# Mobile hand-guided SCARA handling arm

**Who and why**
- Assembly and machining plants move heavy parts between conveyors, machines and pallets at many stations. One operator should carry the part by guiding it, then take the machine to the next station.
- We build 40 a year. Each plant's maintenance team services its own with hand tools and catalogue spares.

**Handling**
- Payload 100 kg, gripper included, at 2,000 mm reach from the column's axis.
- Powered lift, at least 200 mm/s; sideways motion by hand.
- Tool heights from 750 to 1,700 mm, over at least 180° around the front.
- Released, the loaded arm stays where it is on a 2% slope.
- 150 lifts of 1 m per shift on one charge.

**Moving it**
- One walking person, at least 3.5 km/h.
- Passes gates 1,200 mm wide and 2,600 mm high with the arm folded.
- At most 1,500 kg, for the goods lift.

**Site**
- Indoors, 5 to 40 °C. Concrete floor, slopes to 2%, hollows to 5 mm.
- No drilling into the floor. No mains or compressed air at the stations.
- On-board 48 V supply; total draw at most 1,400 W.

**Interface**
- Existing grippers: four M10 on an 80 mm circle, 50 H7 pilot.

**Safety**
- Must not tip with 150 kg at full reach in any direction.
- The load must not fall if power or a drive part fails, and can be lowered without power.
- Stop functions to PL d, EN ISO 13849-1.

The designer's answer:

## What 100 kg at 2 m does to the machine

The payload alone tilts the column with 981 N × 2.0 m = 1.96 kN m. I put arm and carriage at about 150 kg, which adds some 1.2 kN m, so the column sees about 3.2 kN m. The first arm pivot, 1.3 m from the tool, sees about 1.8 kN m.

The lift carries 250 kg × 9.81 = 2.45 kN. On a 2% slope the arm tries to swing with 2% of those moments: 64 N m at the slew and 36 N m at the first pivot.

## Choosing the layout

| Question | Chosen | Alternative, and why it loses |
|---|---|---|
| Standing free | Low base of stacked steel plate | Outriggers lie where the operator walks |
| Lifting | Whole arm on a screw-driven carriage | An air balancer needs a supply that the stations lack |
| Folding the arm | Elbows with two pins, 130 mm apart | Single pins fold fully only with links stacked; each step costs 171 mm of height, so the column grows by 342 mm |
| Moving | Steered, driven wheel under a tiller | Pushing by hand: 1,230 kg × 9.81 × 3.5% (rolling and slope) = 420 N |

## Ballast against tipping

The worst direction is the far side, with the swivel castor trailing inward. Base (870 kg at 0.355 m) and column (215 kg at 0.38 m) hold with 390 kg m. The arm takes back 150 × 0.45 = 68. The tool, 1.62 m outside the wheel line, can then carry (390 − 68) / 1.62 ≈ 200 kg. Without the three 25.4 mm ballast plates, 425 kg, it would tip at about 105 kg.

## A mast that stays upright

A crossed-roller ring of 160 × 295 × 35 mm, rated 173 kN static, carries the column. The mast is a 152 × 254 × 6.35 mm tube. Stress is low; stiffness decides: 3.2 kN m × 1,718 mm / (205 GPa × 20.1×10⁶ mm⁴) = 1.3 mrad, or 2.7 mm at the tool.

Two size 30 rails guide the carriage on four blocks, 350 mm apart in height. Each block takes 3.2 / 0.35 / 2 = 4.6 kN, against 38.7 kN. The rails lie on six welded bars, which are milled and ground in one plane after welding, because welding bends the tube.

## Lifting without dropping

A 2.4 N m servo drives a 25 × 10 ball screw through a 2:1 belt: 2.4 × 2 × 2π × 0.9 / 0.01 = 2.7 kN at 250 mm/s. The screw hangs from its upper bearings, so the load pulls it straight.

The 20 N m brake sits on the screw itself, so it can catch the load, which asks 3.5 N m, if the belt breaks. A bronze nut follows the ball nut. A hexagon on the screw's end lets a person wind the load down against the set brake.

The current limit holds the lift to 3.1 kN. Stalled, the tool pulls about 170 kg, less than the tipping load.

## Pivots that move by hand and hold when released

Each of the five pivots has a ground shaft in two opposed 32008 taper roller bearings. Their load centres lie about 125 mm apart, so the first pivot's bearings take 1.8 / 0.125 = 14 kN each. Knuckles are aluminium; cheeks and link tubes are steel.

| Axis | Needed on 2% | Brake gives |
|---|---|---|
| Slew | 64 N m | 2 × 900 N × 0.35 × 0.251 m = 158 N m |
| First arm pivot | 36 N m | 80 N m |
| Pivots further out | less | 80 N m each |

I keep the pivot brakes small on purpose. At full reach 80 / 1.3 = 62 N pushes the arm through the first one, so a person caught near the tool can push it away. The price is that a swung load coasts on after a stop and can hit someone. Before release the arm needs a proven limit on its swing speed, from which these brakes stop it in a safe distance; that will slow the work. Still to be worked out are that distance, the speed it allows and how the safety relay measures the swing. Hard pins running into polyurethane cushions end each pivot's swing at ±89°; the inner elbow's fold ends sooner, in its latch or on a bumper.

## Four wheels on an uneven floor

Two fixed castors, one swivel castor and the drive wheel make four contacts, so a rigid drive wheel would hang over a hollow. Its axle slides 7 mm in the fork, and two springs keep at least 1,090 N on it. On a flat floor it stands against the top of its slots.

The hub drive gives 65 N m / 0.1525 m = 426 N continuously, just the 420 N needed, and more at peak, up to the tyre's grip. Full speed is allowed only with the arm folded and pinned and the lift down.

## Materials and processes for forty a year

Forty sets don't repay castings or press tools. Plate is laser-cut, and accurate faces are machined after welding.

| Pieces | Material | Process, and what it asks |
|---|---|---|
| Base plates, fork, mast foot, root beam | S235 | Laser-cut; flat shapes, stock where milled later |
| Mast and links | S235 tube | Sawn, welded |
| Cheeks | S235 | Laser-cut and faced; bores finished in line after welding |
| Covers, trays, shroud | S235 sheet | Laser-cut, folded; open corners |
| Shafts, stem, parking pin | 42CrMo4 | Turned; shafts also ground |
| Knuckles, tool housing | 6061-T6 | Milled; keyways broached |
| Base shell | ABS | Vacuum-formed; 5° draft |
| Brake cans, junction box | PETG | Printed on the closed side |
| Stop cushions | Polyurethane | Cut from sheet |

Bearings, rails, screw, motors, brakes, castors, batteries and all controls but the control board are bought.

## Getting power to a turning arm

Supply and control cables rise through the slewing ring and hang free for over a metre in the mast, where they twist with the ±175° slew. An energy chain takes the 10 mm arm harness to the carriage. From there it hangs in loops under both elbows.

A two-channel safety relay reads the stop buttons, the grip's trigger and the final lift limits. It cuts the brakes' supply at once and the servo's torque after the brakes have set.

## Building and servicing

Base plates, castors and shell come first, then slewing foot, mast, rails, screw and carriage. The screw's bearing housings have 1 mm of play each way and are tightened with the nut wound up to them. Electrics, root beam and covers follow, then the arm, pivot by pivot; steering unit and battery box are bolted on last.

The slewing ring's screws can be retightened through holes in the base and one behind the mast. Pivot stop pins have a pulling thread, so a knuckle comes out for new cushions.

## Check against the brief

| Target | Verdict |
|---|---|
| 100 kg at 2,000 mm | Lift 2.7 kN against 2.45 by calculation; arm to be weighed |
| At least 200 mm/s | 250 by calculation; near the top about 1.3 m of screw turns unsupported at 1,500 rpm, which is also about where it whirls if the nut only props it; the drive must slow to 1,200 rpm there, still 200 mm/s, and then be tested for whirling |
| Heights 750 to 1,700 mm | Met: 670 to 1,870 at the tool's axis, less up to 45 at each end, where sensors stop the lift |
| 180° at all heights | Met: 210° with the arm straight; behind that it passes only raised, and bent rearward it can meet the tiller |
| Holds on 2% | Met by calculation at every pivot |
| 150 lifts a charge | To be tested: lifting 0.17, electronics 0.24, brakes 0.12 kWh, and more once the arm swings slower, from 1.06; driving comes on top, and cold batteries give less, so the test must include both |
| 3.5 km/h | 4 by calculation; climbing 2% uses all the rated torque, to be tested |
| 1,200 × 2,600 mm gate | Met: about 1,100 with the tiller straight and the swivel castor turned out, 2,277 high |
| At most 1,500 kg | Met: estimate 1,080, pieces as drawn about 1,230 |
| 5 mm hollows | Missed: the drive wheel follows 7, but with the swivel castor over a hollow the base can rock and jolt the load, so before release it needs feet, set at every stop, that take up the gap; their places, the load on each and a bar on driving while they are down are still to be worked out; rocking while it inches with the arm out is to be tested |
| 48 V, 1,400 W | Lifting takes 23 A × 48 V + 180 W for brakes = 1,284 W, plus electronics; starting the drive wheel could briefly take 40 A, or 1,920 W, so its controller is held to 23 A too, and the safety relay enables it only while the servo's torque is off; the total draw and the slower start are to be tested |
| No drilling, mains or air at the stations | Met: stands free, runs on its batteries |
| 5 to 40 °C | To be tested, above all in the battery box and behind the mast |
| Gripper face | Met: four M10 on an 80 mm circle, 50 H7 pilot |
| Hand tools and catalogue spares | Not yet: preload shims are ground to fit, and control board and stop cushions are our own parts; plants need graded shims and a kit of those spares, still to be specified |
| 150 kg without tipping | About 200 by calculation; to be tested |
| Load held, lowered without power | Brake, second nut and hexagon provided; to be tested |
| PL d | Missed until the arm's swing speed is limited, because a swung load coasts on after a stop; then to be validated |

Weak spots I accept: no low work behind the column, and base travel limited to 0.1 m/s with the arm out. Still open are the harness loops that pass the cheeks' edges closely: their clearance over the whole swing has to be worked out, and the edges guarded where they can touch.

The model still lacks what I ask for before release: the limit on the arm's swing speed, the slower screw near the top, the graded shims, and the feet.

design.py (build123d, millimetres) builds the pieces and their assembly, and ends with product, the parts list, where each made piece names the folder of its shop programs. Its other words: bodies: what moves as one, the first standing still; joins: how the copies of a body hold; joints: a tree, each at 0 in the pose drawn; after: joints that move first; holds_by: the pair that keeps a setting, or hand, or load; stops: copies that meet at the end of a range; couples: gears, screws, belts and cables; rolls: how it runs on the floor; springs: their two ends; cables: drawn only; order: each copy with the way it comes from, and how far; show: about six seconds of the product at work; along: threaded on before the wire is fixed; slings: cloth or cord fast to two bodies; in_place: wound, tied or threaded where it sits; carries: the load of its use; yearly: how many are made in a year; spec: the ratings, loads, sizes and flows of such a product; drives: what moves each axis; tools: tool points with their payload; unit: two parts of one bought reducer or screw. Part 1 of 6:

FILE: design.py
"""Hand-guided SCARA handling arm, 100 kg at 2 m, with an electric lift, on a battery-driven ballast base."""

import math
from functools import cache
from itertools import accumulate

from build123d import *


# ---------------------------------------------------------------- stock and standard sizes
SHEET, SHEET_R = 1.9, 2  # covers, and their inside bend radius
FRAME, FRAME_R = 3.04, 3.2  # trays and brackets, and theirs
P5, P6, P8, P10, P13, P16, P19, P25 = 4.76, 6.35, 7.94, 9.53, 12.7, 15.88, 19.05, 25.4  # plate
PITCH = {3: 0.5, 4: 0.7, 5: 0.8, 6: 1, 8: 1.25, 10: 1.5, 12: 1.75, 16: 2}  # metric coarse threads
CORE = {3: 2.5, 4: 3.3, 5: 4.2, 6: 5, 8: 6.8, 10: 8.5, 12: 10.2, 16: 14}  # tap drills
CLEAR = {3: 3.4, 4: 4.5, 5: 5.5, 6: 6.6, 8: 9, 10: 11, 12: 13.5, 16: 17.5}
CAP_HEAD = {3: 5.5, 4: 7, 5: 8.5, 6: 10, 8: 13, 10: 16, 12: 18, 16: 24}  # ISO 4762
SINK = {4: (8.5, 4.5), 5: (9.5, 5.5), 6: (11, 6.5), 8: (15, 9), 10: (18, 11)}  # counterbores: diameter, depth
BUTTON_HEAD = {4: 7.6, 5: 9.5, 6: 10.5, 8: 14}  # ISO 7380
HEX_KEY = {3: 2.5, 4: 3, 5: 4, 6: 5, 8: 6, 10: 8, 12: 10, 16: 14}
LOW_KEY = {4: 2.5, 5: 3, 6: 4, 8: 5}  # in button and countersunk heads
HEX_HEAD = {5: (8, 3.5), 12: (18, 7.5), 16: (24, 10)}  # ISO 4017: across flats, height
WASHER = {6: (6.4, 12, 1.6), 8: (8.4, 16, 1.6), 12: (13, 24, 2.5), 16: (17, 30, 3)}  # ISO 7089
AXLE_WASHER, TRAY_SPACER = (17, 40, 6), (8.4, 21, 4)  # DIN 7349
CLINCH_HOLE, DOWEL_GRIP = 6.4, 0.02  # for an M5 clinch nut; a pressed dowel's hole is reamed so much under size
UP, DOWN, FRONT, REAR, NEAR, FAR = (0, 0, 1), (0, 0, -1), (-1, 0, 0), (1, 0, 0), (0, -1, 0), (0, 1, 0)
SIDES = (-1, 1)
ON = (Align.CENTER, Align.CENTER, Align.MIN)
FLIP, HALF_TURN = Rot(180, 0, 0), Rot(0, 0, 180)

# ---------------------------------------------------------------- axes
SLEW_RANGE = 175
LIFT_DOWN, STROKE = 320, 1200  # the carriage stands LIFT_DOWN above its lowest place
LIFT_UP = STROKE - LIFT_DOWN
ARM_Z = 990
ROOT_REACH, KNUCKLE_PITCH, LINK_L = 700, 130, 520  # 700 + 2 x (130 + 520) = 2,000
PIVOT_RANGE, STEER_RANGE = 89, 90
POSE = (-52, 79, -22, 0, 0)  # the five pivots, from straight

# ---------------------------------------------------------------- base
BASE_FRONT, BASE_REAR, BASE_HALF = -408, 618, 465  # the shell at its deck
NOTCH_X, NOTCH_Y, BASE_CORNER = 339, -190, 45  # the drive wheel's corner
BASE_Z, SHELL_WALL, SHELL_DRAFT, SHELL_EDGE = 200, TRAY_SPACER[2], 5, 14
SHELL_Z = BASE_Z + 1  # its rim clears the castors' plates
BALLAST_COUNT = 3
BALLAST_Z = BASE_Z + P19
DECK_PLATE_Z = BALLAST_Z + BALLAST_COUNT * P25
STEEL_TOP = DECK_PLATE_Z + P16
DECK_Z = STEEL_TOP + SHELL_WALL
PLATE_INSET, CHASSIS_INSET = 14, -2  # steel plates inside the shell's outline
BALLAST_WINDOW = [(-115, -115), (115, -115), (115, 0), (430, 0), (430, 150), (-115, 150)]  # the cable way, and room for a key under the slewing ring
STACK_BOLTS = [(-340, -270), (-340, 270), (200, -390), (340, 390), (570, 230)]
CASTOR_D, CASTOR_W, CASTOR_RIM, CASTOR_GAP, CASTOR_T = 160, 46, 130, 52, 4
CASTOR_LIP, CASTOR_BEAD = (7, 1.5), (30, 14, 48)  # pressed into the legs: the edge's width and height, and the bead's length, width and height over the axle
CASTOR_PLATE, CASTOR_HOLES = (135, 110, 5), (105, 80)  # standard castor plate, M10
CASTOR_DROP = BASE_Z - CASTOR_D / 2
FIXED_CASTORS = [(-342, -400), (-342, 400)]
SWIVEL_CASTOR, CASTOR_TRAIL = (490, 410), 50

# ---------------------------------------------------------------- battery box
BOX_X, BOX_Y, BOX_L, BOX_W, BOX_H = 479, 168, 545, 254, 250  # its middle, and sizes along y, x and z
BOX_LIP, LID_DROP, LID_SCREW_Z, LID_SCREW_YS = 84, 190, 72, (-200, 0, 200)
BOX_SCREWS = [(-100, -255), (100, -255), (-95, 250), (100, 255)]
BOX_CABLE, BOX_CABLE_D = (-94, -43), 36
BOX_PANEL_Z, BOX_GLAND_XS, KEY_X, SOCKET_X = 110, (-29, 11), -94, 60
BOX_VENT_YS, LID_VENT_ZS, TRAY_VENT_ZS = (-163, 87), (211, 227), (30, 46)  # heat and the cells' gas leave at the rear
EARTH_AT, EARTH_STUD_L, EARTH_TAG_T = (36, -248), 16, 0.8
BATTERY, BATTERY_COUNT, BATTERY_X, BATTERY_Y = (181, 76, 167), 4, 26, 83  # 12 V 22 Ah block
STRAP_W, STRAP_FOOT, STRAP_LIP, TERMINAL_X = 50, 26, 25, 62
BATTERY_SPREAD, FOAM, FOAM_SQUEEZE = 2, (50, 290, 10), 3  # the blocks are sold to 2 mm on each size; a foam pad under the strap holds them down
SIDE_FOAM, END_FOAM, FOAM_DROP = (3, 290, 15), (50, 6, 15), 19  # more foam takes up that play inside its lips and legs
STRAP_HALF, STRAP_Z = BATTERY_COUNT * (BATTERY[1] + BATTERY_SPREAD) / 2, BATTERY[2] + FOAM[2] - FOAM_SQUEEZE
STRAP_SCREWS = [(s * 13, t * (STRAP_HALF + 17)) for s in SIDES for t in SIDES]
DEVICE_FOOT = 3  # every bought device has a foot this thick, with a hole near each corner, or near each end of a narrow one
BOX_DEVICES = {"controller": (-55, -170, 120, 140, 48), "charger": (62, -170, 90, 140, 55), "traction contactor": (-94, 18, 46, 76, 60), "contactor": (-94, 100, 46, 80, 70),
               "fuse": (-94, 190, 36, 90, 32)}  # x, y and sizes

# ---------------------------------------------------------------- steering and traction
STEER_X, STEER_Y = 533, -370
WHEEL_D, WHEEL_W = 305, 80
FORK_L, FORK_TOP_Z, FORK_PLATE_TOP, FORK_NOSE = 280, 322, 343, 122
AXLE_D, AXLE_L, AXLE_FLANGE = 40, 92, (90, 10)
AXLE_PIN_R, AXLE_CABLE_D = 33, 14  # torque screws, cable and brake release on the hub drive's flanges
AXLE_BLOCK, AXLE_PLAY = (90, 90, 25), 0.5  # a sliding block on each end of the axle
FORK_GAP = AXLE_L + 2 * (AXLE_BLOCK[2] + AXLE_PLAY)
BUSH_D, BUSH_L, SLOT_PLAY, WHEEL_DROP = 25, 9, 0.3, 7  # on a flat floor the bushes bear on the tops of their slots; over a hollow the springs push the wheel down
ROD_D, ROD_L, ROD_SEAT, ROD_HOLE = 16, 170, 25, 16.5  # the rods guide the springs and take the wheel's torque
SPRING_WIRE, SPRING_D, SPRING_COILS, SPRING_FREE = 4, 25, 24, 178  # 11.7 N/mm: the pair gives 1,250 N, and 1,090 with the wheel at its lowest
SPRING_L = FORK_TOP_Z - WHEEL_D / 2 - AXLE_BLOCK[1] / 2
POST_D, POST_L, POST_EDGE = 32, 58, 0.5  # the posts are faced to suit the plate stack as measured
POSTS = [(305, -425), (305, -350), (305, -275), (322, -165), (450, -150), (535, -150)]
BRACKET_Z = STEEL_TOP + POST_L
BRACKET_TOP = BRACKET_Z + P16
BRACKET_OUTLINE = [(282, -490, 35), (625, -490, 130), (712, -370, 90), (706, -250, 110), (610, -126, 50), (300, -126, 25), (282, -220, 60)]
STEER_FLANGE_D, STEER_FLANGE_T, STEER_BODY_D, STEER_PCD, STEER_SCREWS = 152, 18, 84, 126, 6
STEER_BOTTOM = -37  # the housing's lower end, from the bracket's top
STEER_SEATS = (-19.5, -3.5)  # backs of the two cups
STEM_Z = FORK_TOP_Z + P13
STEM_FLANGE_D, STEM_FLANGE_T, STEM_PCD, STEM_PILOT, STEM_BORE = 100, 10, 76, 40, 16.5  # the wheel's cable runs through the stem
FORK_CABLE_X, FORK_CABLE_Z, FORK_CABLE_D, FORK_CLIP_X = 68, 311, 16, 40
STEER_STOP_R, STEER_STOP_D, STEER_STOP_L, FORK_STOP_L = 87, 12, 40, 32
STEER_STOP_ANGLE = STEER_RANGE + 2 * math.degrees(math.asin(STEER_STOP_D / 2 / STEER_STOP_R))
TILLER_D, TILLER_WALL, TILLER_Z, TILLER_KNEE, TILLER_BEND, TILLER_R = 42.4, 3.6, 412, 925, 60, 200  # 1 1/4 inch pipe
TILLER_REACH, TILLER_SOCKET = 342, 60  # from the knee to the head, and the length inside it
TILLER_SPIGOT_D, TILLER_SPIGOT_L, TILLER_SCREW_ZS, TILLER_CABLE_ZS = 34.7, 80, (22, 58), (150, 185)
TILLER_SETBACK = TILLER_R * math.tan(math.radians(TILLER_BEND / 2))
TILLER_RISE, TILLER_RUN = TILLER_KNEE - TILLER_Z - TILLER_SETBACK, TILLER_REACH + TILLER_SOCKET - TILLER_SETBACK
HEAD_ROWS = [(0, 28, -28, 27), (45, 33, -34, 29), (90, 42, -41, 33), (150, 50, -48, 36), (210, 52, -54, 35), (272, 49, -56, 27)]  # along, half width, low, high
BELLY_ROWS = [(272, 47, -58, 29), (284, 46, -62, 27), (295, 42, -59, 21), (302, 33, -47, 8)]
GRIP_AXIS, GRIP_D = (238, -14), 30
GRIP_LOOP = [(238, 86, -14), (230, 128, -18), (205, 162, -27), (162, 172, -38), (112, 148, -29), (76, 88, -17), (66, 12, -10)]
WING_Y, WING_W, WING_R = 55, 24, 43
HEAD_SCREW_X, HEAD_SCREW_Y = 36, 24
HEAD_COLLAR, HEAD_SEAM = [(0, 30, -31, 29), (48, 35, -37, 31)], (1.2, -10)  # the clamp on the tube, and the width and height of the seam between the two shells
HORN_X, HORN, HORN_Z = 192, (62, 64, 12), 29  # its middle, sizes and floor
HEAD_STOP_AT = (140, 44, 8)  # the driver's stop button

# ---------------------------------------------------------------- slew
FOOT_X, FOOT_Y, FOOT_BULGE, FOOT_CORNER = 272, 212, (20, 48), 45
FOOT_BOLTS = [(s * 232, t * 182) for s in SIDES for t in SIDES] + [(0, -228), (0, 228)]
FOOT_BORE, FOOT_T = 90, 24.5  # ground
RING_ID, RING_OD, RING_H, RING_PITCH, RING_ROLLER = 160, 295, 35, 227.5, 14  # bolted crossed roller ring
RING_PCI, RING_PCO, RING_HOLES, RING_SINK = 184, 270, 12, 10.8
RING_DOWELS, RING_DOWEL_L, RING_DOWEL_PLAY = 3, 70, 0.05  # they pass through seat and disc, and centre the outer ring
INNER_ACCESS, OUTER_ACCESS = 26, 18  # the inner ring's screws are tightened through the base, the outer ring's through one hole behind the mast
SEAT_T, SEAT_ID, SEAT_OD, DISC_D, DISC_T = 25, 236, 390, 600, 7.5  # the seat carries the disc to within 28 mm of the brakes' pads
SEAT_Z = STEEL_TOP + FOOT_T
DISC_Z = SEAT_Z + SEAT_T
RING_Z = DISC_Z + DISC_T
HUB_Z, HUB_T, HUB_OD, HUB_ID, HUB_SPIGOT, HUB_PILOT = RING_Z + RING_H, 6, 212, 130, 5, 150
SLEW_Z, SLEW_T = HUB_Z + HUB_T, 18.2  # ground
SLEW_TOP = SLEW_Z + SLEW_T
STOP_R, STOP_D, STOP_POST_L = 207, 16, 80  # post and dog meet 5 degrees apart
DOG_W, DOG_GAP, DOG_PIN, DOG_WINDOW = 20, 3, (10, 55), (26.4, 28)  # the dog rocks on a pin in the slew plate, between two bumpers
BUMPER_D, BUMPER_H, BUMPER_SQUEEZE = 40, 40, 0.5  # one takes the 18 J of the loaded arm at 0.25 rad/s in 7.5 mm, at 3.8 MPa
BUMPER_BLOCK, BUMPER_SCREW = (45, 38.1, 44.45), (12, 25)
BUMPER_Y, BUMPER_Z = DOG_W / 2 + BUMPER_H - BUMPER_SQUEEZE, BUMPER_BLOCK[2] / 2
SECTOR, SECTOR_R, SECTOR_W, SECTOR_AT, SECTOR_SCREWS = 105, 170, 22, -116, (-95, -32, 32, 95)  # within this slew each way a sensor sees a cam on the disc
LOCK_AT, LOCK_TRAVEL, LOCK_PIN_D, LOCK_HOLE, LOCK_D, LOCK_L, LOCK_LEVER = (-232, -60), 10, 10, 10.5, 16, 56, 42
LOCK_H, LOCK_FOOT, LOCK_STEP_X = SLEW_Z - RING_Z - 1.5, 12, -217  # the block ends just over the disc, and its foot clears the stop post
LOCK_ANGLES = (0, SLEW_RANGE - 1, 1 - SLEW_RANGE)  # it holds the arm ahead, or astern just inside either stop
LOCK_SCREWS = [(-168, LOCK_AT[1] + s * 22) for s in SIDES]
LOCK_LEAD_AT, LOCK_LEAD_D = (-115, -152), 9  # the lead of its switch
SLEW_BRAKE_AT, PAD_D = (112, -225), 56  # one on each side of the column
SLEW_BRAKE_SCREWS = [(92, -135), (140, -122), (150, -92)]
PAD_TRAVEL, PAD_STEM, PAD_SHOE, PAD_NUT, PLUNGER_OUT = 0.6, 24, 12, (36, 8), 14  # the shoe is screwed down until it runs 0.3 clear; disc and bracket give 0.13

# ---------------------------------------------------------------- column outside
COLUMN_FRONT, COLUMN_SEAM, COLUMN_REAR, COLUMN_HALF, COLUMN_TAPER = -215, -18, 238, 190, 15
COLUMN_TOP, CAP_H = 2275, 83
CAP_SCREW_Z, CAP_SIDE_SCREW_X, CAP_TAPER_SCREW_X = 2230, -118, 115
PANEL_Z, PANEL_TOP, PANEL_RETURN, PANEL_FLANGE = 432, 2262, 15, 26
PANEL_SCREW_X, LUG_ZS = -1, (472, 1322)
DOOR_Z, DOOR_HALF, DOOR_SCREW_Y, DOOR_SCREW_ZS, DOOR_END_Y = 410, 117, 103, (520, 1040, 1560, 2080), 60
VENT_ZS, VENT_COUNT, VENT_PITCH, VENT_SLOT = (560, 2000), 6, 16, (120, 6)
SWITCH_Z = 1223
REAR_STOP_AT = (70, 1500)  # a stop button on the rear cover
COVER_Z, COVER_H, COVER_SCREW_X, COVER_SCREW_Y, COVER_SCREW_Z = 1042, 272, -93, 150, 80  # the carriage cover's middle, height and screws
BELLOWS_FRONT, BELLOWS_HALF, PLEAT, PLEATS, CLOTH = -211, 186, 24, 29, 2
TAB_W, RIM_RELIEF = 30, 4
FRAME_FRONT, FRAME_HALF = COLUMN_FRONT + SHEET + FRAME + FRAME_R, COLUMN_HALF - SHEET - FRAME - FRAME_R
FRAME_OPEN = 160  # half width of the opening in the bellows frames
BOTTOM_FRAME_SCREWS = [(38, -156), (38, 156)]
TOP_FRAME_SCREWS = [(30, -148), (30, 148), (-169, -35), (-169, 35)]

# ---------------------------------------------------------------- mast and lift
MAST_X, MAST_D, MAST_W, MAST_WALL, MAST_R, MAST_L = -50, 152.4, 254, 6.35, 12.7, 1718  # its front face, and 10 x 6 inch tube
MAST_FOOT_T = HEAD_T = 17  # both are milled square to the rails' seats after welding
MAST_REAR, MAST_Z = MAST_X + MAST_D, SLEW_TOP + MAST_FOOT_T
HEAD_Z = MAST_Z + MAST_L
HEAD_TOP = HEAD_Z + HEAD_T
MAST_SCREWS = [(x, s * y) for x, y in ((128, 40), (128, 100), (-76, 128), (-122, 110)) for s in SIDES]
MAST_DOWELS = [(-122, 0), (128, 70)]
LIFTING_HOLES = [(10, -95), (10, 95)]  # M12, for two eye bolts
MAST_CABLE_Y, MAST_CONTROL_Y, MAST_CABLE_Z, MAST_GLAND_D = 60, -55, 1680, 20  # supply and control cable hang 1.4 m free, to twist with the slew
DOWEL_D, DOWEL_L, BRAKE_LEAD_AT = 8, 32, (135, -95)
BAR_W, BAR_T, RAIL_Y, RAIL_L, RAIL_PITCH, RAIL_HOLES = 44.45, 18.7, 85, 1680, 80, 21
RAIL_Z = 1310  # the rails' middle
BAR_COUNT, BAR_GAP = 3, 2  # the bars under a rail: each is what the mill reaches at one setting of the mast
BAR_L = RAIL_L / BAR_COUNT - BAR_GAP
RAIL_W, RAIL_H, RAIL_WAIST, RAIL_SINK = 28, 26, 20.5, (14, 12)  # profile rail 30
BLOCK_H, BLOCK_GAP, BLOCK_W, BLOCK_L, BLOCK_STEEL, BLOCK_HOLES, BLOCK_DEEP, BLOCK_SPAN = 45, 6, 60, 97.4, 70, 40, 12, 350
DATUM_D, DATUM_L, DATUM_COUNT, DATUM_PITCH, DATUM_SPAN = 5, 24, 6, 280, 60  # the near rail and its blocks are pushed against pins; the far rail is set by running the carriage
RAIL_X = MAST_X - BAR_T
CARRIAGE_X = RAIL_X - BLOCK_H  # the carriage plate's back
BUFFER_D, BUFFER_H = 30, 30
LOWER_BUFFERS, UPPER_BUFFERS = [(-126, -66), (-126, 66)], [(-125, -33), (-125, 33)]
CARRIAGE_H, CARRIAGE_W, CARRIAGE_T = MAST_L - STROKE - 2 * BUFFER_H, 310, 18.2  # ground on both faces
CARRIAGE_Z = MAST_Z + BUFFER_H + LIFT_DOWN + CARRIAGE_H / 2
SCREW_X, SCREW_D, SCREW_LEAD, JOURNAL_D = -84, 25, 10, 20  # ball screw 25 x 10
NUT_D, NUT_L, NUT_FLANGE, NUT_FLANGE_T, NUT_FLATS, NUT_PCD, NUT_ANGLES = 40, 85, 62, 12, 48, 51, (45, 90, 135, 225, 270, 315)
SAFETY_FLANGE_T = 5
NUT_BRACKET_W, NUT_BRACKET_H, NUT_BRACKET_BACK, NUT_BRACKET_SCREWS = 96, 50, 29, (36, 13)
CELL_H, CELL_BORE, CELL_TAP = 30, 42, 11  # the carriage stands on a load cell, and only that touches the ball nut
NUT_BRACKET_Z = CARRIAGE_Z - NUT_BRACKET_H / 2
NUT_Z = NUT_BRACKET_Z - CELL_H
SUPPORT, SUPPORT_SCREW_Y, FLOATING = (56, 92, 22), 35, (42, 12)  # lower support block and its 6004 bearing
FLOATING_Z = MAST_Z + 6
THREAD_Z = FLOATING_Z + FLOATING[1]
THRUST = (47, 14)  # 7204 angular contact bearing
THRUST_Z = HEAD_TOP - 31
HOUSING_D, HOUSING_FLANGE_D, HOUSING_FLANGE_T, HOUSING_FLOOR, HOUSING_PCD, HOUSING_ANGLES = 64, 100, 10, 6, 82, (60, 120, 240, 300)
FLOAT, HOUSING_SINK = 1, 5  # housing, support and brake plate float so far each way: each is tightened with the nut run up to it
TONGUE_X, TONGUE_HALF, SCREW_SLOT = -180, 53, 28  # the head plate's front
PULLEY_Z, PULLEY_FACE, PULLEY_RIM, PULLEY_HUB_L = HEAD_TOP + 12, 17, 1.5, 8
BELT_PITCH, BELT_W, BELT_TEETH, BELT_CENTRES, SCREW_TEETH, MOTOR_TEETH = 5, 15, 130, 234.22, 48, 24  # HTD 5M, 650 long
BELT_BACK, BELT_LAND, BELT_TOOTH = 1.168, 0.572, ((0.58, 1.94), (1.07, 1.6), (1.43, 0.97), (1.6, 0))
MOTOR_X = SCREW_X + BELT_CENTRES
MOTOR_SQUARE, MOTOR_L, MOTOR_PILOT, MOTOR_PCD, MOTOR_SHAFT = 80, 145, 70, 90, 19  # standard 80 mm servo flange
LOCKNUT = {20: (32, 6), 40: (58, 9)}  # KM4 and KM8: outside, height
MOTOR_PLATE, MOTOR_SLOTS, MOTOR_WINDOW = (110, 136), (35, 56), (94, 88)
SPACER_L, BRAKE_SPACERS = 35, [(-142, -40), (-142, 40), (-30, -62), (-30, 62)]
LIFT_BRAKE_Z = HEAD_TOP + SPACER_L + P6
WINDING_HEX, WINDING_HOLE = (13, 18), 25  # across flats and length on the screw's end, and the plugged hole over it
PULLEY_H, PULLEY_KEY_Z = PULLEY_FACE + 2 * PULLEY_RIM + PULLEY_HUB_L, 17
SENSOR_Y, SENSOR_L, SENSOR_GAP, SENSOR_LEG_X, SENSOR_SCREW_XS = -146, 50, 2, -78, (-34, -22)
SLOW_WAY, OVERRUN = 45, 3  # from a limit sensor to its buffers, and on into them to the final one
SENSOR_ZS = [z for way in (SLOW_WAY, -OVERRUN) for z in (MAST_Z + BUFFER_H + way, HEAD_Z - BUFFER_H - way)]
DRAG_W, DRAG_H, DRAG_ROOM, DRAG_R, DRAG_PITCH, DRAG_LINKS = 26, 23, (15, 17), 75, 30.5, 30  # the energy chain hangs in a U beside the mast
DRAG_Y, DRAG_SCREW_XS, DRAG_FLOOR = 142, (8, 22), (DRAG_H - DRAG_ROOM[1]) / 2
DRAG_XS = [CARRIAGE_X + DRAG_H / 2 + k * DRAG_R for k in range(3)]  # the middles of its moving leg, its bend and its fixed leg
DRAG_ENDS = (CARRIAGE_Z - 83, 1220)  # the tops of those legs
DRAG_Z = (sum(DRAG_ENDS) + math.pi * DRAG_R - DRAG_LINKS * DRAG_PITCH) / 2
GUIDE_X, GUIDE_ZS, GUIDE_W, GUIDE_SCREW_X, GUIDE_SCREW_ZS = DRAG_XS[2] + DRAG_H / 2, (580, 1225), 30, 79, (610, 900, 1195)  # the fixed leg lies on an angle
TRAIL_Z = 1245  # the harness's clip on the mast

# ---------------------------------------------------------------- electrical plate
PLATE_Z, PLATE_W, PLATE_H = 1150, 220, 900
PLATE_SCREWS = [(s * 98, v) for s in SIDES for v in (-435, -30, 435)]
PLATE_DEVICES = {"drive": (-25, 330, 100, 170, 42), "resistor": (65, 330, 40, 170, 22), "converter": (-20, 110, 97, 170, 38), "relay": (-40, -270, 68, 110, 90), "terminals": (0, -385, 150, 44, 40)}
BOARD_AT, BOARD, BOARD_HOLES, STANDOFF_L = (0, -100), (130, 110, 1.6), (120, 100), 12

# ---------------------------------------------------------------- root beam
FLANGE_W, FLANGE_H, FLANGE_T = 280, 260, 18.6  # ground after welding
STRIP = (30, 220, 1.3)  # two strips behind the flange, ground to the taper that sets the pivots plumb
FLANGE_X = CARRIAGE_X - CARRIAGE_T - STRIP[2] - FLANGE_T  # the root flange's front
ROOT_BOLT_Y, ROOT_BOLT_ZS = 120, (-85, -30, 30, 85)
ROOT_BOLTS, ROOT_DOWELS = [(s * ROOT_BOLT_Y, v) for s in SIDES for v in ROOT_BOLT_ZS], [(s * ROOT_BOLT_Y, 0) for s in SIDES]
TRAY_SCREW = (120, 112)
ROOT_HALF, ROOT_TAPER, ROOT_END, GUSSET_H, GUSSET_END = 94, 4, -628, 172, -520
ROOT_CABLE_X, ROOT_CABLE_Z, ROOT_OUTLET_X, ROOT_SPLITTER_X, ROOT_CLIP_X = -184, 22, -275, -385, -474
NOSE_X, NOSE_BREAK, NOSE_TAIL, NOSE_SCREW_X, NOSE_SCREW_Z = -645, -630, -606, -618, 30
SHROUD_FRONT, SHROUD_FRONT_Z, SHROUD_REAR_Z, SHROUD_BOTTOM = -543, 88, 186, -6  # heights from the arm's middle
SHROUD_SCREW_XS, SHROUD_SCREW_Z = (-532, -240), 9
PARK_X, PARK_Z, PARK_D, PARK_L, PARK_STUD, PARK_NOTCH = -287, 6, 34, 100, 8, 10
FOLD_POST_L = 72  # on the far side a bumper on a post ends the fold at 165 degrees

# ---------------------------------------------------------------- links and pivots
TUBE_H, TUBE_W, TUBE_WALL, TUBE_R, TUBE_START = 120.65, 76.2, 7.94, 11, 56
CHEEK_T, CHEEK_R, CHEEK_TAIL, CHEEK_BLEND = 25, 57, 135, 20
ROOT_CHEEK_TAIL, ROOT_CHEEK_W = 178, 100
ARM_HALF = TUBE_H / 2 + CHEEK_T
KNUCKLE_H, LOBE_R, WAIST_R = 117, 52, 26
TAPER_ID, TAPER_OD, TAPER_T, TAPER_CUP = 40, 68, 19, 14.5  # 32008 taper roller bearing
TAPER_COUNT, TAPER_ANGLE, TAPER_LEAN, TAPER_APEX, TAPER_REACH = 22, 13.86, 12.36, -114.3, 126.2  # its rollers
CONE_SEAT, CUP_SEAT, SEAL_T = TAPER_ID + 0.015, TAPER_OD - 0.04, 0.5  # m5, and P7 where the cup is pressed in
CUP_Z = KNUCKLE_H / 2 + SEAL_T + TAPER_T  # the cups' backs, from the arm's middle
SHOULDER_D = 60
LIP_SEAL, NECK_D = (40, 62, 7), 39.95  # DIN 3760 A, between the lower bearing and the brake, and the ground neck that it runs on
LID_D, LID_PCD, LID_SCREWS = 98, 82, 4  # flush bearing cover
LID_T, SHIM_T = ARM_HALF - CUP_Z, 1  # the shim is ground to the measured gap less 0.03, from 0.55 to 1.45, to set the preload
SHAFT_D, SHAFT_KEY, BRAKE_KEY = 46, (14, 9, 50, 5.5, 3.8), (8, 7, 25, 4, 3.3)  # DIN 6885 A: width, height, length, depth in shaft and hub
MOTOR_KEY, SCREW_KEY = (6, 6, 20, 3.5, 2.8), (5, 5, 16, 3, 2.3)
PIN_R, PIN_D, PIN_L, UPPER_PIN_L, TIP_PIN_L = 43, 12, 55, 50, 40  # a stop pin in each cheek runs in a groove in each face of the knuckle; the tool swivel needs the lower one only
PULL_THREAD, PULL_THREAD_L, PULL_HOLE_L = 6, 12, 20  # ISO 8735: these pins are drawn by a thread in their outer end, to take the knuckle out
GROOVE_R, GROOVE_W, GROOVE_HALF, GROOVE_FLOOR, LAYERS = 42, 15, 158, 0.7, 2
CUSHION_W, CUSHION_T, CUSHION_NOSE = 13, P16, 6  # polyurethane fills the grooves' ends: 200 N on the tool gives 7.3 MPa, and the loaded arm at 0.5 m/s (16 J) 6 MPa
BRAKE_D, BRAKE_PCD, BRAKE_ANGLES, BRAKE_FLANGE, BRAKE_ARMATURE = 96, 84, (60, 180, 300), 4, 6  # spring-applied brakes
BRAKE_L, BRAKE_DISCS, BRAKE_BORE, BRAKE_HUB, BRAKE_HUB_L = 50, 14, 25, 40, 28  # on the pivots, with a pack of four discs
LIFT_BRAKE_L, LIFT_DISC, LIFT_BORE, LIFT_HUB, LIFT_HUB_L = 44, 6, 17, 30, 18  # on the lift screw, with one
CLIP_GROOVE = {17: (16.2, 1), 20: (19, 1.2), 25: (23.9, 1.2)}  # DIN 471: groove, ring thickness
CAN_D, CAN_L, CAN_WALL, CAN_FLOOR, CAN_SCREW_Y, CAN_SEAT = 108, 57, 3, 4, 30, 52.5
CAN_SEAM_Z, CAN_SEAM_W, CAN_SEAM_DEEP = 25, 2, 0.6  # a shallow V
TIP_FACE, TIP_FACE_W, TOOL_PCD, TOOL_PILOT = 52, 78, 80, (50, 4)  # tool face: 4 x M10 on 80, pilot 50 H7
END_CAP_SCREW_X, END_CAP_TAB = 14, 36
LATCH_X, LATCH, LATCH_SCREW_X, LATCH_PLUNGER_Z, LATCH_BORE = 409, (72, 62, 30), 27, 17, 38  # the pin enters 10 degrees askew
FUNNEL_Z, RAMP_END, RAMP_H, RAMP_RELIEF, LATCH_SEAT = 20, -49, 48, 4, 14  # the funnel runs out on a ramp, which catches the pin 33 mm aside when the second pivot folds first
PARK_SENSOR_D, PARK_SENSOR_L, PARK_SENSOR_Z = 8, 30, 12
MAGNET_X, MAGNET_D, MAGNET_L, MAGNET_POST_D, MAGNET_POST_L = 110, 54, 16, 25, 30
STRIKER, STRIKER_SCREW_X = (68, 42), 25
STRIKER_T, STRIKER_SLOPE = 24, 2.3  # a wedge, which meets the magnet flat just before the pivots' stops
FOLD_SENSOR_SINK, FOLD_SENSOR_HOLE = 1, 17  # in the wedge's middle, and through the tube
CLIP_XS, SPLITTER_X, CLIP_REACH, CLIP_BORE, CLIP_T = (182, 338), 262, 14, 10, 1.6
LEAD_CLIP, LEAD_CLIP_AT = (3.2, 9, 1.2, 10), (13, 16)  # bore, reach, thickness and width; from the cheek's tail and from its middle
SPLITTER, SPLITTER_BODY, SPLITTER_SCREW_Y = (52, 44, 16), 24, 17
LAMP_XS, LAMP_Z = (436, 450), -42
HANDLE_X, HANDLE_FOOT, HANDLE_SCREW_Y, GRIP_SCREW_X = 357, (48, 72, 10), 26, 12
GRIP_FOOT = [(0, 0, 24, 19), (56, 0, 23, 19), (72, 1, 18, 16)]  # height, lean, half depth, half width
GRIP_ROWS = [GRIP_FOOT[-1], (120, 4, 21, 17), (186, 4, 19, 16)]
GRIP_FINGERS, FINGER_R = [(31, 84), (35, 108)], 14  # the hollows' centres
GRIP_TOP = (81, 34, 17)
HATCH_X, HATCH, HATCH_SCREW_X, STOP_BUTTON_X = 235, (100, 52), 42, 258
JUNCTION_X, JUNCTION, JUNCTION_WALL, JUNCTION_SCREW_XS, JUNCTION_SOCKET_X, JUNCTION_INLET_X = 213, (152, 54, 24), 3, (-55, 25), 55, -40
TERMINALS_X, TERMINALS, TERMINAL_SCREW_X = -12, (42, 36, 11), 15  # in the junction box, under the harness's grommet
OUTLET_X, GROMMET_HOLE, HARNESS_HOLE, PLUG_L = 345, 20, 25, 42


# ---------------------------------------------------------------- places
def at(x, y, z, way=UP):
    """A place whose z points along way: out of the face that a hole or a screw enters."""
    return Plane(origin=(x, y, z), z_dir=way).location


def spots(points, z, way=UP):
    return [at(x, y, z, way) for x, y in points]


def circle_of(pcd, angles, centre=(0, 0)):
    """Points on a bolt circle, at the given angles or so many evenly."""
    angles = [360 * k / angles for k in range(angles)] if isinstance(angles, int) else angles
    return [(centre[0] + pcd / 2 * math.cos(math.radians(a)), centre[1] + pcd / 2 * math.sin(math.radians(a))) for a in angles]


def corners(x, y, centre=(0, 0)):
    return [(centre[0] + s * x, centre[1] + t * y) for s in SIDES for t in SIDES]


def out(places, distance):
    return [place * Pos(0, 0, distance) for place in places]


def behind(places, wall):
    """The places on the wall's other side."""
    return [place * FLIP for place in out(places, -wall)]


def inside(frame, places):
    """Places of the product, as the piece that stands at frame sees them."""
    return [frame.inverse() * place for place in places]


def device_holes(x, y, w, l, h):
    return corners(w / 2 - 7, l / 2 - 6, (x, y)) if min(w, l) > 50 else [(x, y + s * (l / 2 - 6)) if l > w else (x + s * (w / 2 - 6), y) for s in SIDES]


def panel_half(x):
    """Half width over the tapered side panels."""
    return COLUMN_HALF - SHEET - (x - COLUMN_SEAM) * math.tan(math.radians(COLUMN_TAPER))


def on_panel(x, z, side):
    return at(x, side * panel_half(x), z, (math.sin(math.radians(COLUMN_TAPER)), side * math.cos(math.radians(COLUMN_TAPER)), 0))


def root_half(x):
    """Half width over the root beam's sides."""
    return ROOT_HALF - (FLANGE_X - x) * math.tan(math.radians(ROOT_TAPER))


def on_root(x, z, side):
    return at(x, side * root_half(x), ARM_Z + z, (-math.sin(math.radians(ROOT_TAPER)), side * math.cos(math.radians(ROOT_TAPER)), 0))


def facing_front(x, z, y=0):
    return Plane(origin=(x, y, z), x_dir=NEAR, z_dir=FRONT).location


def on_link(x, z, side):
    """On a link's side, x along the link."""
    return Plane(origin=(x, side * TUBE_W / 2, z), x_dir=(-side, 0, 0), z_dir=(0, side, 0)).location


def on_cheek(tail):
    """Under a lower cheek whose inner face lies on z = 0: the clip of the brake's lead."""
    return Pos(tail - LEAD_CLIP_AT[0], LEAD_CLIP_AT[1], -CHEEK_T) * FLIP * Rot(0, 0, -90)


BOX = Pos(BOX_X, BOX_Y, DECK_Z)
STEER = Pos(STEER_X, STEER_Y, 0)
AXLE = Plane(origin=(STEER_X, STEER_Y, WHEEL_D / 2), x_dir=REAR, z_dir=NEAR).location
AXLE_ENDS = [AXLE * turn * Pos(0, 0, AXLE_L / 2) for turn in (Rot(0, 180, 0), Rot())]  # far and near, z outward
SPRING_SEATS = [end * at(0, AXLE_BLOCK[1] / 2, AXLE_BLOCK[2] / 2, FAR) for end in AXLE_ENDS]
CASTORS, SWIVEL = [Pos(x, y, BASE_Z) for x, y in FIXED_CASTORS], Pos(*SWIVEL_CASTOR, BASE_Z)
CASTOR_AXLES = [place * Pos(0, 0, -CASTOR_DROP) * Rot(90, 0, 0) for place in (*CASTORS, SWIVEL * Pos(CASTOR_TRAIL, 0, 0))]
TILLER_HEAD = STEER * Pos(0, 0, TILLER_KNEE) * Rot(0, TILLER_BEND - 90, 0) * Pos(TILLER_REACH, 0, 0)
CARRIAGE = facing_front(CARRIAGE_X, CARRIAGE_Z)
FLANGE = facing_front(FLANGE_X + FLANGE_T, COVER_Z)
ELECTRICS = Plane(origin=(MAST_REAR, 0, PLATE_Z), x_dir=FAR, z_dir=REAR).location
DOOR = Plane(origin=(COLUMN_REAR - SHEET, 0, 0), x_dir=FAR, z_dir=REAR).location
ROOT = Pos(0, 0, ARM_Z)
ROOT_SIDES = [Pos(FLANGE_X, s * ROOT_HALF, ARM_Z) * Rot(0, 0, s * ROOT_TAPER) * Plane(origin=(0, -P8 * (s > 0), 0), x_dir=FRONT, z_dir=FAR).location for s in SIDES]
FIRST_PIN = Pos(-ROOT_REACH, 0, ARM_Z) * HALF_TURN
INNER_KNUCKLE = FIRST_PIN * Rot(0, 0, POSE[0])
MIDDLE = INNER_KNUCKLE * Pos(KNUCKLE_PITCH, 0, 0) * Rot(0, 0, POSE[1])
OUTER_KNUCKLE = MIDDLE * Pos(LINK_L, 0, 0) * Rot(0, 0, POSE[2])
OUTER = OUTER_KNUCKLE * Pos(KNUCKLE_PITCH, 0, 0) * Rot(0, 0, POSE[3])
TIP = OUTER * Pos(LINK_L, 0, 0) * Rot(0, 0, POSE[4])
FAR_END, FAR_LOBE = Pos(LINK_L, 0, 0) * HALF_TURN, Pos(KNUCKLE_PITCH, 0, 0) * HALF_TURN
FORKS = [FIRST_PIN * HALF_TURN, MIDDLE, MIDDLE * FAR_END, OUTER, OUTER * FAR_END]  # at each pin, x toward the link that carries the cheeks
LOBES = [INNER_KNUCKLE, INNER_KNUCKLE * FAR_LOBE, OUTER_KNUCKLE, OUTER_KNUCKLE * FAR_LOBE, TIP]  # at each pin, x into the knuckle
UNDER = Pos(0, 0, -ARM_HALF) * FLIP  # a pivot's brake face
BELT_SLOPE = math.degrees(math.asin((SCREW_TEETH - MOTOR_TEETH) * BELT_PITCH / (2 * math.pi * BELT_CENTRES)))
BELT_RUN = BELT_CENTRES * math.cos(math.radians(BELT_SLOPE))
SCREW = Pos(SCREW_X, 0, 0) * Rot(0, 0, 90 - BELT_SLOPE + 180 / SCREW_TEETH)  # turned so that the pulley's grooves meet the belt's teeth
ROTOR = Pos(MOTOR_X, 0, 0) * Rot(0, 0, 90 - BELT_SLOPE + (BELT_RUN / BELT_PITCH - 0.5) % 1 * 360 / MOTOR_TEETH)
LIFT_BRAKE = Pos(SCREW_X, 0, LIFT_BRAKE_Z)
LIFT_ROTOR = SCREW * Pos(0, 0, LIFT_BRAKE_Z)
STOP_DOG = Plane(origin=(STOP_R - P25 / 2, 0, SLEW_Z + SLEW_T / 2), x_dir=FAR, z_dir=REAR).location
DOG_PIN_SEAT = at(COLUMN_REAR - SHEET, 0, SLEW_Z + SLEW_T / 2, REAR)
BUMPER_BLOCKS = [Pos(STOP_R, 0, SLEW_TOP) * turn * Pos(0, BUMPER_Y, 0) for turn in (Rot(), HALF_TURN)]
BUMPER_SEAT, BUMPER_POINTS = at(0, 0, BUMPER_Z, NEAR), [(s * BUMPER_SCREW[0], BUMPER_SCREW[1]) for s in SIDES]
SECTOR_CAM, SECTOR_SENSOR = Pos(0, 0, RING_Z) * Rot(0, 0, SECTOR_AT), circle_of(2 * SECTOR_R, [SECTOR_AT])[0]
SECTOR_POINTS = circle_of(2 * SECTOR_R, SECTOR_SCREWS)
SLEW_BRAKES = [Pos(SLEW_BRAKE_AT[0], -s * SLEW_BRAKE_AT[1], SLEW_Z) * Rot(0, 0, -90 * s) for s in SIDES]
BRAKES, ROTORS = [fork * UNDER for fork in FORKS], [lobe * UNDER for lobe in LOBES]
CANS = BRAKES + SLEW_BRAKES
TAILS = [ROOT_CHEEK_TAIL, *[CHEEK_TAIL] * 4]
LEAD_CLIPS = [fork * Pos(0, 0, -TUBE_H / 2) * on_cheek(tail) for fork, tail in zip(FORKS, TAILS)]
HANDLE = OUTER * Pos(HANDLE_X, 0, TUBE_H / 2)
STOP_BUTTONS = [OUTER * Pos(STOP_BUTTON_X, 0, TUBE_H / 2 + SHEET), DOOR * Pos(*REAR_STOP_AT, SHEET)]
JUNCTION_BOX = OUTER * Pos(JUNCTION_X, 0, -TUBE_H / 2) * FLIP
PARKING_PIN = on_root(PARK_X, PARK_Z, -1) * Pos(0, 0, SHEET)
FOLD_POST = on_root(PARK_X, PARK_Z, 1) * Pos(0, 0, SHEET)
MAGNET_POST = MIDDLE * on_link(MAGNET_X, 0, -1)
STRIKER_PLATE = OUTER * on_link(LINK_L - MAGNET_X, 0, -1)
FOLD_SENSOR = STRIKER_PLATE * Pos(0, 0, STRIKER_T - FOLD_SENSOR_SINK)
LATCH_BLOCK = MIDDLE * on_link(LATCH_X, PARK_Z, 1)
BEARINGS = [Pos(0, 0, -CUP_Z), Pos(0, 0, CUP_Z) * FLIP]  # a pivot's lower and upper one
STEER_BEARINGS = [STEER * Pos(0, 0, BRACKET_TOP + STEER_SEATS[0]) * FLIP, STEER * Pos(0, 0, BRACKET_TOP + STEER_SEATS[1])]
CUPS = [fork * seat for fork in FORKS for seat in BEARINGS] + STEER_BEARINGS
CONES = [lobe * seat for lobe in LOBES for seat in BEARINGS] + STEER_BEARINGS
THRUSTS = [Pos(0, 0, THRUST_Z + k * THRUST[1]) for k in range(2)]
RAILS = [Plane(origin=(RAIL_X, s * RAIL_Y, RAIL_Z), x_dir=UP, z_dir=FRONT).location for s in SIDES]
RAIL_BARS = [rail * Pos((k - (BAR_COUNT - 1) / 2) * (BAR_L + BAR_GAP), 0, -BAR_T) for rail in RAILS for k in range(BAR_COUNT)]
BLOCKS = [rail * Pos(CARRIAGE_Z - RAIL_Z + s * BLOCK_SPAN / 2, 0, 0) for rail in RAILS for s in SIDES]
TRAYS = [Pos(0, 0, COVER_Z) * turn * Pos(0, 0, -COVER_H / 2) for turn in (Rot(), FLIP)]
LOWER_BELLOWS_Z, UPPER_BELLOWS_Z = SLEW_TOP + FRAME, COVER_Z + COVER_H / 2
LUGS = [Pos(0, 0, z) * turn * Pos(0, 0, -P10 / 2) for z in LUG_ZS for turn in (Rot(), FLIP)]
CABLE_CLIPS = [ROOT * Pos(ROOT_CLIP_X, 0, -TUBE_H / 2) * FLIP * Rot(0, 0, 90), *[MIDDLE * Pos(x, 0, -TUBE_H / 2) * FLIP * Rot(0, 0, 90) for x in CLIP_XS],
               Plane(origin=(DRAG_XS[2], MAST_W / 2, TRAIL_Z), x_dir=FRONT, z_dir=FAR).location,
               Plane(origin=(CARRIAGE_X, CARRIAGE_W / 2 - 11, COVER_Z - 60), x_dir=NEAR, z_dir=REAR).location,
               STEER * Pos(FORK_CLIP_X, 0, FORK_TOP_Z) * FLIP * Rot(0, 0, 90)]
SPLITTERS = [ROOT * Pos(ROOT_SPLITTER_X, 0, -TUBE_H / 2) * FLIP, MIDDLE * Pos(SPLITTER_X, 0, -TUBE_H / 2) * FLIP]

CASTOR_BOLTS = [p for centre in (*FIXED_CASTORS, SWIVEL_CASTOR) for p in corners(CASTOR_HOLES[0] / 2, CASTOR_HOLES[1] / 2, centre)]
RAIL_HOLE_XS = [(k - (RAIL_HOLES - 1) / 2) * RAIL_PITCH for k in range(RAIL_HOLES)]
RAIL_DATUMS = [((k - (DATUM_COUNT - 1) / 2) * DATUM_PITCH, -(RAIL_W + DATUM_D) / 2) for k in range(DATUM_COUNT)]
BLOCK_DATUMS = [(RAIL_Y + (BLOCK_W + DATUM_D) / 2, (s * BLOCK_SPAN + t * DATUM_SPAN) / 2) for s in SIDES for t in SIDES]
INNER_POINTS, OUTER_POINTS = [circle_of(pcd, [360 * (k + start) / RING_HOLES for k in range(RING_HOLES)]) for pcd, start in ((RING_PCI, 0), (RING_PCO, 0.5))]
RING_DOWEL_POINTS, RING_DOWEL_HOLE = circle_of(RING_OD + DOWEL_D + RING_DOWEL_PLAY, RING_DOWELS), round(DOWEL_D + 2 * RING_DOWEL_PLAY, 1)
LOCK_POINTS = circle_of(2 * math.hypot(*LOCK_AT), [math.degrees(math.atan2(LOCK_AT[1], LOCK_AT[0])) + a for a in LOCK_ANGLES])
BRACKET_POINTS = [(x, -s * y) for s in SIDES for x, y in SLEW_BRAKE_SCREWS]
HOUSING_POINTS = circle_of(HOUSING_PCD, HOUSING_ANGLES, (SCREW_X, 0))
NUT_POINTS = circle_of(NUT_PCD, NUT_ANGLES)
BLOCK_POINTS = [p for centre in corners(RAIL_Y, BLOCK_SPAN / 2) for p in corners(BLOCK_HOLES / 2, BLOCK_HOLES / 2, centre)]
STEER_POINTS = circle_of(STEER_PCD, [30 + 360 * k / STEER_SCREWS for k in range(STEER_SCREWS)])
STEM_POINTS = circle_of(STEM_PCD, (45, 135, 225, 315))
STEER_STOPS = circle_of(2 * STEER_STOP_R, (STEER_STOP_ANGLE, -STEER_STOP_ANGLE), (STEER_X, STEER_Y))
MOTOR_POINTS = circle_of(MOTOR_PCD, (45, 135, 225, 315))
BRAKE_POINTS = circle_of(BRAKE_PCD, BRAKE_ANGLES)
LID_POINTS = circle_of(LID_PCD, [45 + 360 * k / LID_SCREWS for k in range(LID_SCREWS)])
BOX_POINTS = [(BOX_X + x, BOX_Y + y) for x, y in BOX_SCREWS]
BOX_CABLE_POINT = (BOX_X + BOX_CABLE[0], BOX_Y + BOX_CABLE[1])
BOX_DEVICE_POINTS = [p for sizes in BOX_DEVICES.values() for p in device_holes(*sizes)]
PLATE_DEVICE_POINTS = [p for sizes in PLATE_DEVICES.values() for p in device_holes(*sizes)]
BOARD_POINTS = corners(BOARD_HOLES[0] / 2, BOARD_HOLES[1] / 2, BOARD_AT)
STRAP_POINTS = [(BATTERY_X + x, BATTERY_Y + y) for x, y in STRAP_SCREWS]
BOX_PANEL = {x: at(x, -BOX_L / 2, BOX_PANEL_Z, NEAR) for x in (*BOX_GLAND_XS, KEY_X, SOCKET_X)}
BOX_LID_SCREWS = [at(s * BOX_W / 2, y, LID_SCREW_Z, (s, 0, 0)) for s in SIDES for y in LID_SCREW_YS]
TILLER_SCREWS, TILLER_GLANDS = [[at(0, TILLER_D / 2, z, FAR) for z in zs] for zs in (TILLER_SCREW_ZS, TILLER_CABLE_ZS)]

MAST_GLAND, CONTROL_GLAND = [at(MAST_REAR, y, MAST_CABLE_Z, REAR) for y in (MAST_CABLE_Y, MAST_CONTROL_Y)]
CHAIN_ENDS = [Plane(origin=(x, DRAG_Y, top), x_dir=DOWN, z_dir=way).location for x, top, way in zip((CARRIAGE_X, GUIDE_X), DRAG_ENDS, (REAR, FRONT))]
DRAG_SCREWS = [end * Pos(x, 0, 0) for end in CHAIN_ENDS for x in DRAG_SCREW_XS]
GUIDE_SCREWS = [at(GUIDE_SCREW_X, MAST_W / 2, z, FAR) for z in GUIDE_SCREW_ZS]
PANEL_SCREWS = {s: [on_panel(PANEL_SCREW_X, z, s) for z in (*LUG_ZS, HEAD_Z + HEAD_T / 2)] for s in SIDES}
DOOR_SIDE_SCREWS = {s: [at(COLUMN_REAR, s * DOOR_SCREW_Y, z, REAR) for z in DOOR_SCREW_ZS] for s in SIDES}
DOOR_END_SCREWS = {z: [at(COLUMN_REAR, s * DOOR_END_Y, z + t / 2, REAR) for s in SIDES] for z, t in ((SLEW_Z, SLEW_T), (HEAD_Z, HEAD_T))}
DOOR_SCREWS = [place for group in (*DOOR_SIDE_SCREWS.values(), *DOOR_END_SCREWS.values()) for place in group]
CAP_FRAME_SCREWS = [at(COLUMN_FRONT, 0, CAP_SCREW_Z, FRONT), *[at(CAP_SIDE_SCREW_X, s * COLUMN_HALF, CAP_SCREW_Z, (0, s, 0)) for s in SIDES]]
CAP_PANEL_SCREWS = {s: on_panel(CAP_TAPER_SCREW_X, CAP_SCREW_Z, s) * Pos(0, 0, SHEET) for s in SIDES}
CAP_SCREWS = [*CAP_FRAME_SCREWS, *CAP_PANEL_SCREWS.values()]
PANEL_NUTS = {s: behind([*DOOR_SIDE_SCREWS[s], CAP_PANEL_SCREWS[s]], 2 * SHEET) for s in SIDES}
COVER_SCREWS = [place for z in (COVER_Z - COVER_SCREW_Z, COVER_Z + COVER_SCREW_Z) for s in SIDES
                for place in (at(COVER_SCREW_X, s * COLUMN_HALF, z, (0, s, 0)), at(COLUMN_FRONT, s * COVER_SCREW_Y, z, FRONT))]
TRAY_SCREWS = [at(FLANGE_X - FRAME, s * TRAY_SCREW[0], COVER_Z + v * TRAY_SCREW[1], FRONT) for v in SIDES for s in SIDES]
NOSE_SCREWS = {s: [on_root(NOSE_SCREW_X, v * NOSE_SCREW_Z, s) for v in SIDES] for s in SIDES}
SHROUD_SCREWS = {s: [on_root(x, SHROUD_SCREW_Z, s) for x in SHROUD_SCREW_XS] for s in SIDES}
SENSOR_SCREWS = [at(x, -MAST_W / 2, z, NEAR) for z in SENSOR_ZS for x in SENSOR_SCREW_XS]
END_CAP_SCREWS = [on_link(TUBE_START + END_CAP_SCREW_X, 0, s) for s in SIDES]
CLIP_SCREWS = [clip * Pos(CLIP_REACH, 0, 0) for clip in CABLE_CLIPS]
SPLITTER_SCREWS = [splitter * Pos(0, s * SPLITTER_SCREW_Y, 0) for splitter in SPLITTERS for s in SIDES]
LAMPS = [on_link(x, LAMP_Z, s) for s in SIDES for x in LAMP_XS]
STRIKER_SCREWS = [on_link(LINK_L - MAGNET_X + s * STRIKER_SCREW_X, 0, -1) for s in SIDES]
STRIKER_SEATS = [Pos(s * STRIKER_SCREW_X, 0, STRIKER_T + s * STRIKER_SCREW_X * math.tan(math.radians(STRIKER_SLOPE)) - 0.4) for s in SIDES]
CLINCH_NUTS = {"Near panel-1": PANEL_NUTS[-1], "Far panel-1": PANEL_NUTS[1],
               "Top frame-1": behind(CAP_FRAME_SCREWS, SHEET + FRAME),
               "Carriage frame-1": behind(COVER_SCREWS[:4], SHEET + FRAME), "Carriage frame-2": behind(COVER_SCREWS[4:], SHEET + FRAME),
               "Battery tray-1": [BOX * place for place in (*behind(BOX_LID_SCREWS, SHEET + FRAME), *spots(STRAP_POINTS, 0, DOWN))],
               **{f"Tube cap-{k}": [FORKS[k] * place for place in behind(END_CAP_SCREWS, TUBE_WALL + FRAME)] for k in range(1, len(FORKS))}}


# ---------------------------------------------------------------- features that many pieces have
def outline(points, plane=Plane.XY):
    """A sketch through the points; a third number rounds that corner."""
    area = sum(a[0] * b[1] - b[0] * a[1] for a, b in zip(points, [*points[1:], points[0]]))
    with BuildSketch(plane) as sketch:
        Polygon(*[p[:2] for p in (points if area > 0 else points[::-1])], align=None)
        for x, y, radius in (p for p in points if len(p) > 2):
            fillet(sketch.vertices().sort_by_distance((x, y, 0))[0], radius)
    return sketch.sketch


def mirrored(half):
    """An outline's points for y > 0, and back along their mirror image."""
    return [*half, *[(p[0], -p[1], *p[2:]) for p in half[::-1]]]


def turn(profile, mode=Mode.ADD):
    """Revolves (radius, z) points about z."""
    revolve(outline(profile, Plane.XZ), axis=Axis.Z, mode=mode)


def ring(inner, outer, low, high, edge=0):
    """The profile of a ring with chamfered edges."""
    a, b = inner / 2, outer / 2
    if not edge:
        return [(a, low), (b, low), (b, high), (a, high)]
    return [(a, low + edge), (a + edge, low), (b - edge, low), (b, low + edge), (b, high - edge), (b - edge, high), (a + edge, high), (a, high - edge)]


def cut(places, profile):
    tool = Solid.revolve(Face(Wire.make_polygon([(r, 0, z) for r, z in profile])), 360, Axis.Z)
    with Locations(*places):
        add(tool, mode=Mode.SUBTRACT)


def drill(places, d, depth):
    cut(places, [(0, 0.5), (d / 2, 0.5), (d / 2, -depth), (0, -depth)])


def blind(places, d, depth):
    """A hole that ends in the drill's point."""
    cut(places, [(0, 0.5), (d / 2, 0.5), (d / 2, -depth), (0, -depth - d / 2 * math.tan(math.radians(31)))])


def tap(places, size, depth):
    """A blind tapped hole: the thread at its major diameter, the tap drill three pitches deeper."""
    core, floor = CORE[size] / 2, depth + math.ceil(3 * PITCH[size])
    cut(places, [(0, 0.5), (size / 2, 0.5), (size / 2, -depth), (core, -depth), (core, -floor), (0, -floor - core * math.tan(math.radians(31)))])


def counterbore(places, size, through):
    (d, depth), r = SINK[size], CLEAR[size] / 2
    cut(places, [(0, 0.5), (d / 2, 0.5), (d / 2, -depth), (r, -depth), (r, -through), (0, -through)])


def countersink(places, size, through):
    head, r = 1.12 * size, CLEAR[size] / 2
    cut(places, [(0, 1), (head + 1, 1), (r, r - head), (r, -through), (0, -through)])


def vents(planes, wall):
    for plane in planes:
        with BuildSketch(plane) as slot:
            SlotOverall(*VENT_SLOT)
        extrude(slot.sketch, amount=-wall, mode=Mode.SUBTRACT)


def key_seat(radius, z, key):
    """A round-ended keyway in a shaft, on its +x side."""
    with BuildSketch(Plane(origin=(radius - key[3], 0, z), x_dir=UP, z_dir=REAR)) as slot:
        SlotOverall(key[2], key[0])
    extrude(slot.sketch, amount=key[1], mode=Mode.SUBTRACT)


def keyway(radius, low, high, key, side=1, x=0):
    """A keyway through a hub."""
    extrude(outline([(x, -key[0] / 2), (x + side * (radius + key[4]), -key[0] / 2), (x + side * (radius + key[4]), key[0] / 2), (x, key[0] / 2)], Plane.XY.offset(low)),
            amount=high - low, mode=Mode.SUBTRACT)


def bend(plane, a, b, t, r, angle):
    """Bends the sheet on plane along its edge a-b (the metal lies to the left), upward if the angle is positive.
    Gives the flange's plane: its origin in the middle of the bend's far edge, y along the flange."""
    p, q, up = plane.from_local_coords(a), plane.from_local_coords(b), plane.z_dir
    back = (p - q).normalized()
    axis = Axis(p + up * (t + r if angle > 0 else -r), back if angle > 0 else -back)
    add(Solid.revolve(Face(Wire.make_polygon([p, q, q + up * t, p + up * t])), abs(angle), axis))
    spin = Axis((0, 0, 0), axis.direction)
    return Plane(origin=axis.position + ((p + q) / 2 - axis.position).rotate(spin, abs(angle)), x_dir=back, z_dir=up.rotate(spin, abs(angle)))


def flange(plane, a, b, t, r, angle, length, corner=0):
    """A bend and the flat of that length behind it."""
    flat, half, round_ = bend(plane, a, b, t, r, angle), math.dist(a, b) / 2, (corner,) if corner else ()
    extrude(outline([(-half, 0), (half, 0), (half, length, *round_), (-half, length, *round_)], flat), amount=t, dir=flat.z_dir)
    return flat


def lofted(rows):
    """A smooth body along x through (x, half width, low, high) sections."""
    with BuildPart() as body:
        for x, half, low, high in rows:
            with BuildSketch(Plane.YZ.offset(x)):
                with Locations((0, (low + high) / 2)):
                    RectangleRounded(2 * half, high - low, 0.42 * min(2 * half, high - low))
        loft()
    return body.part


# ================================================================ base
def base_points(inset):
    r, x0, x1, y = BASE_CORNER - inset, BASE_FRONT + inset, BASE_REAR - inset, BASE_HALF - inset
    return [(x0, -y, r), (NOTCH_X - inset, -y, r), (NOTCH_X - inset, NOTCH_Y + inset, BASE_CORNER + inset), (x1, NOTCH_Y + inset, r), (x1, y, r), (x0, y, r)]


def foot_outline(grow=0):
    """Four bowed sides with round corners."""
    x, y = FOOT_X + grow, FOOT_Y + grow
    with BuildSketch() as sketch:
        with BuildLine():
            for s in SIDES:
                ThreePointArc((s * x, -y), (s * (x + FOOT_BULGE[0]), 0), (s * x, y))
                ThreePointArc((-x, s * y), (0, s * (y + FOOT_BULGE[1])), (x, s * y))
        make_face()
        fillet(sketch.vertices(), FOOT_CORNER + grow)
    return sketch.sketch


def shell_body(wall, bottom):
    """The drafted block that the shell follows, less its wall."""
    inset = wall / math.cos(math.radians(SHELL_DRAFT)) - (DECK_Z - bottom) * math.tan(math.radians(SHELL_DRAFT))
    with BuildPart() as body:
        extrude(outline(base_points(inset), Plane.XY.offset(bottom - DECK_Z)), amount=DECK_Z - bottom - wall, taper=SHELL_DRAFT)
        fillet(body.faces().sort_by(Axis.Z)[-1].edges(), SHELL_EDGE - wall)
    return body.part
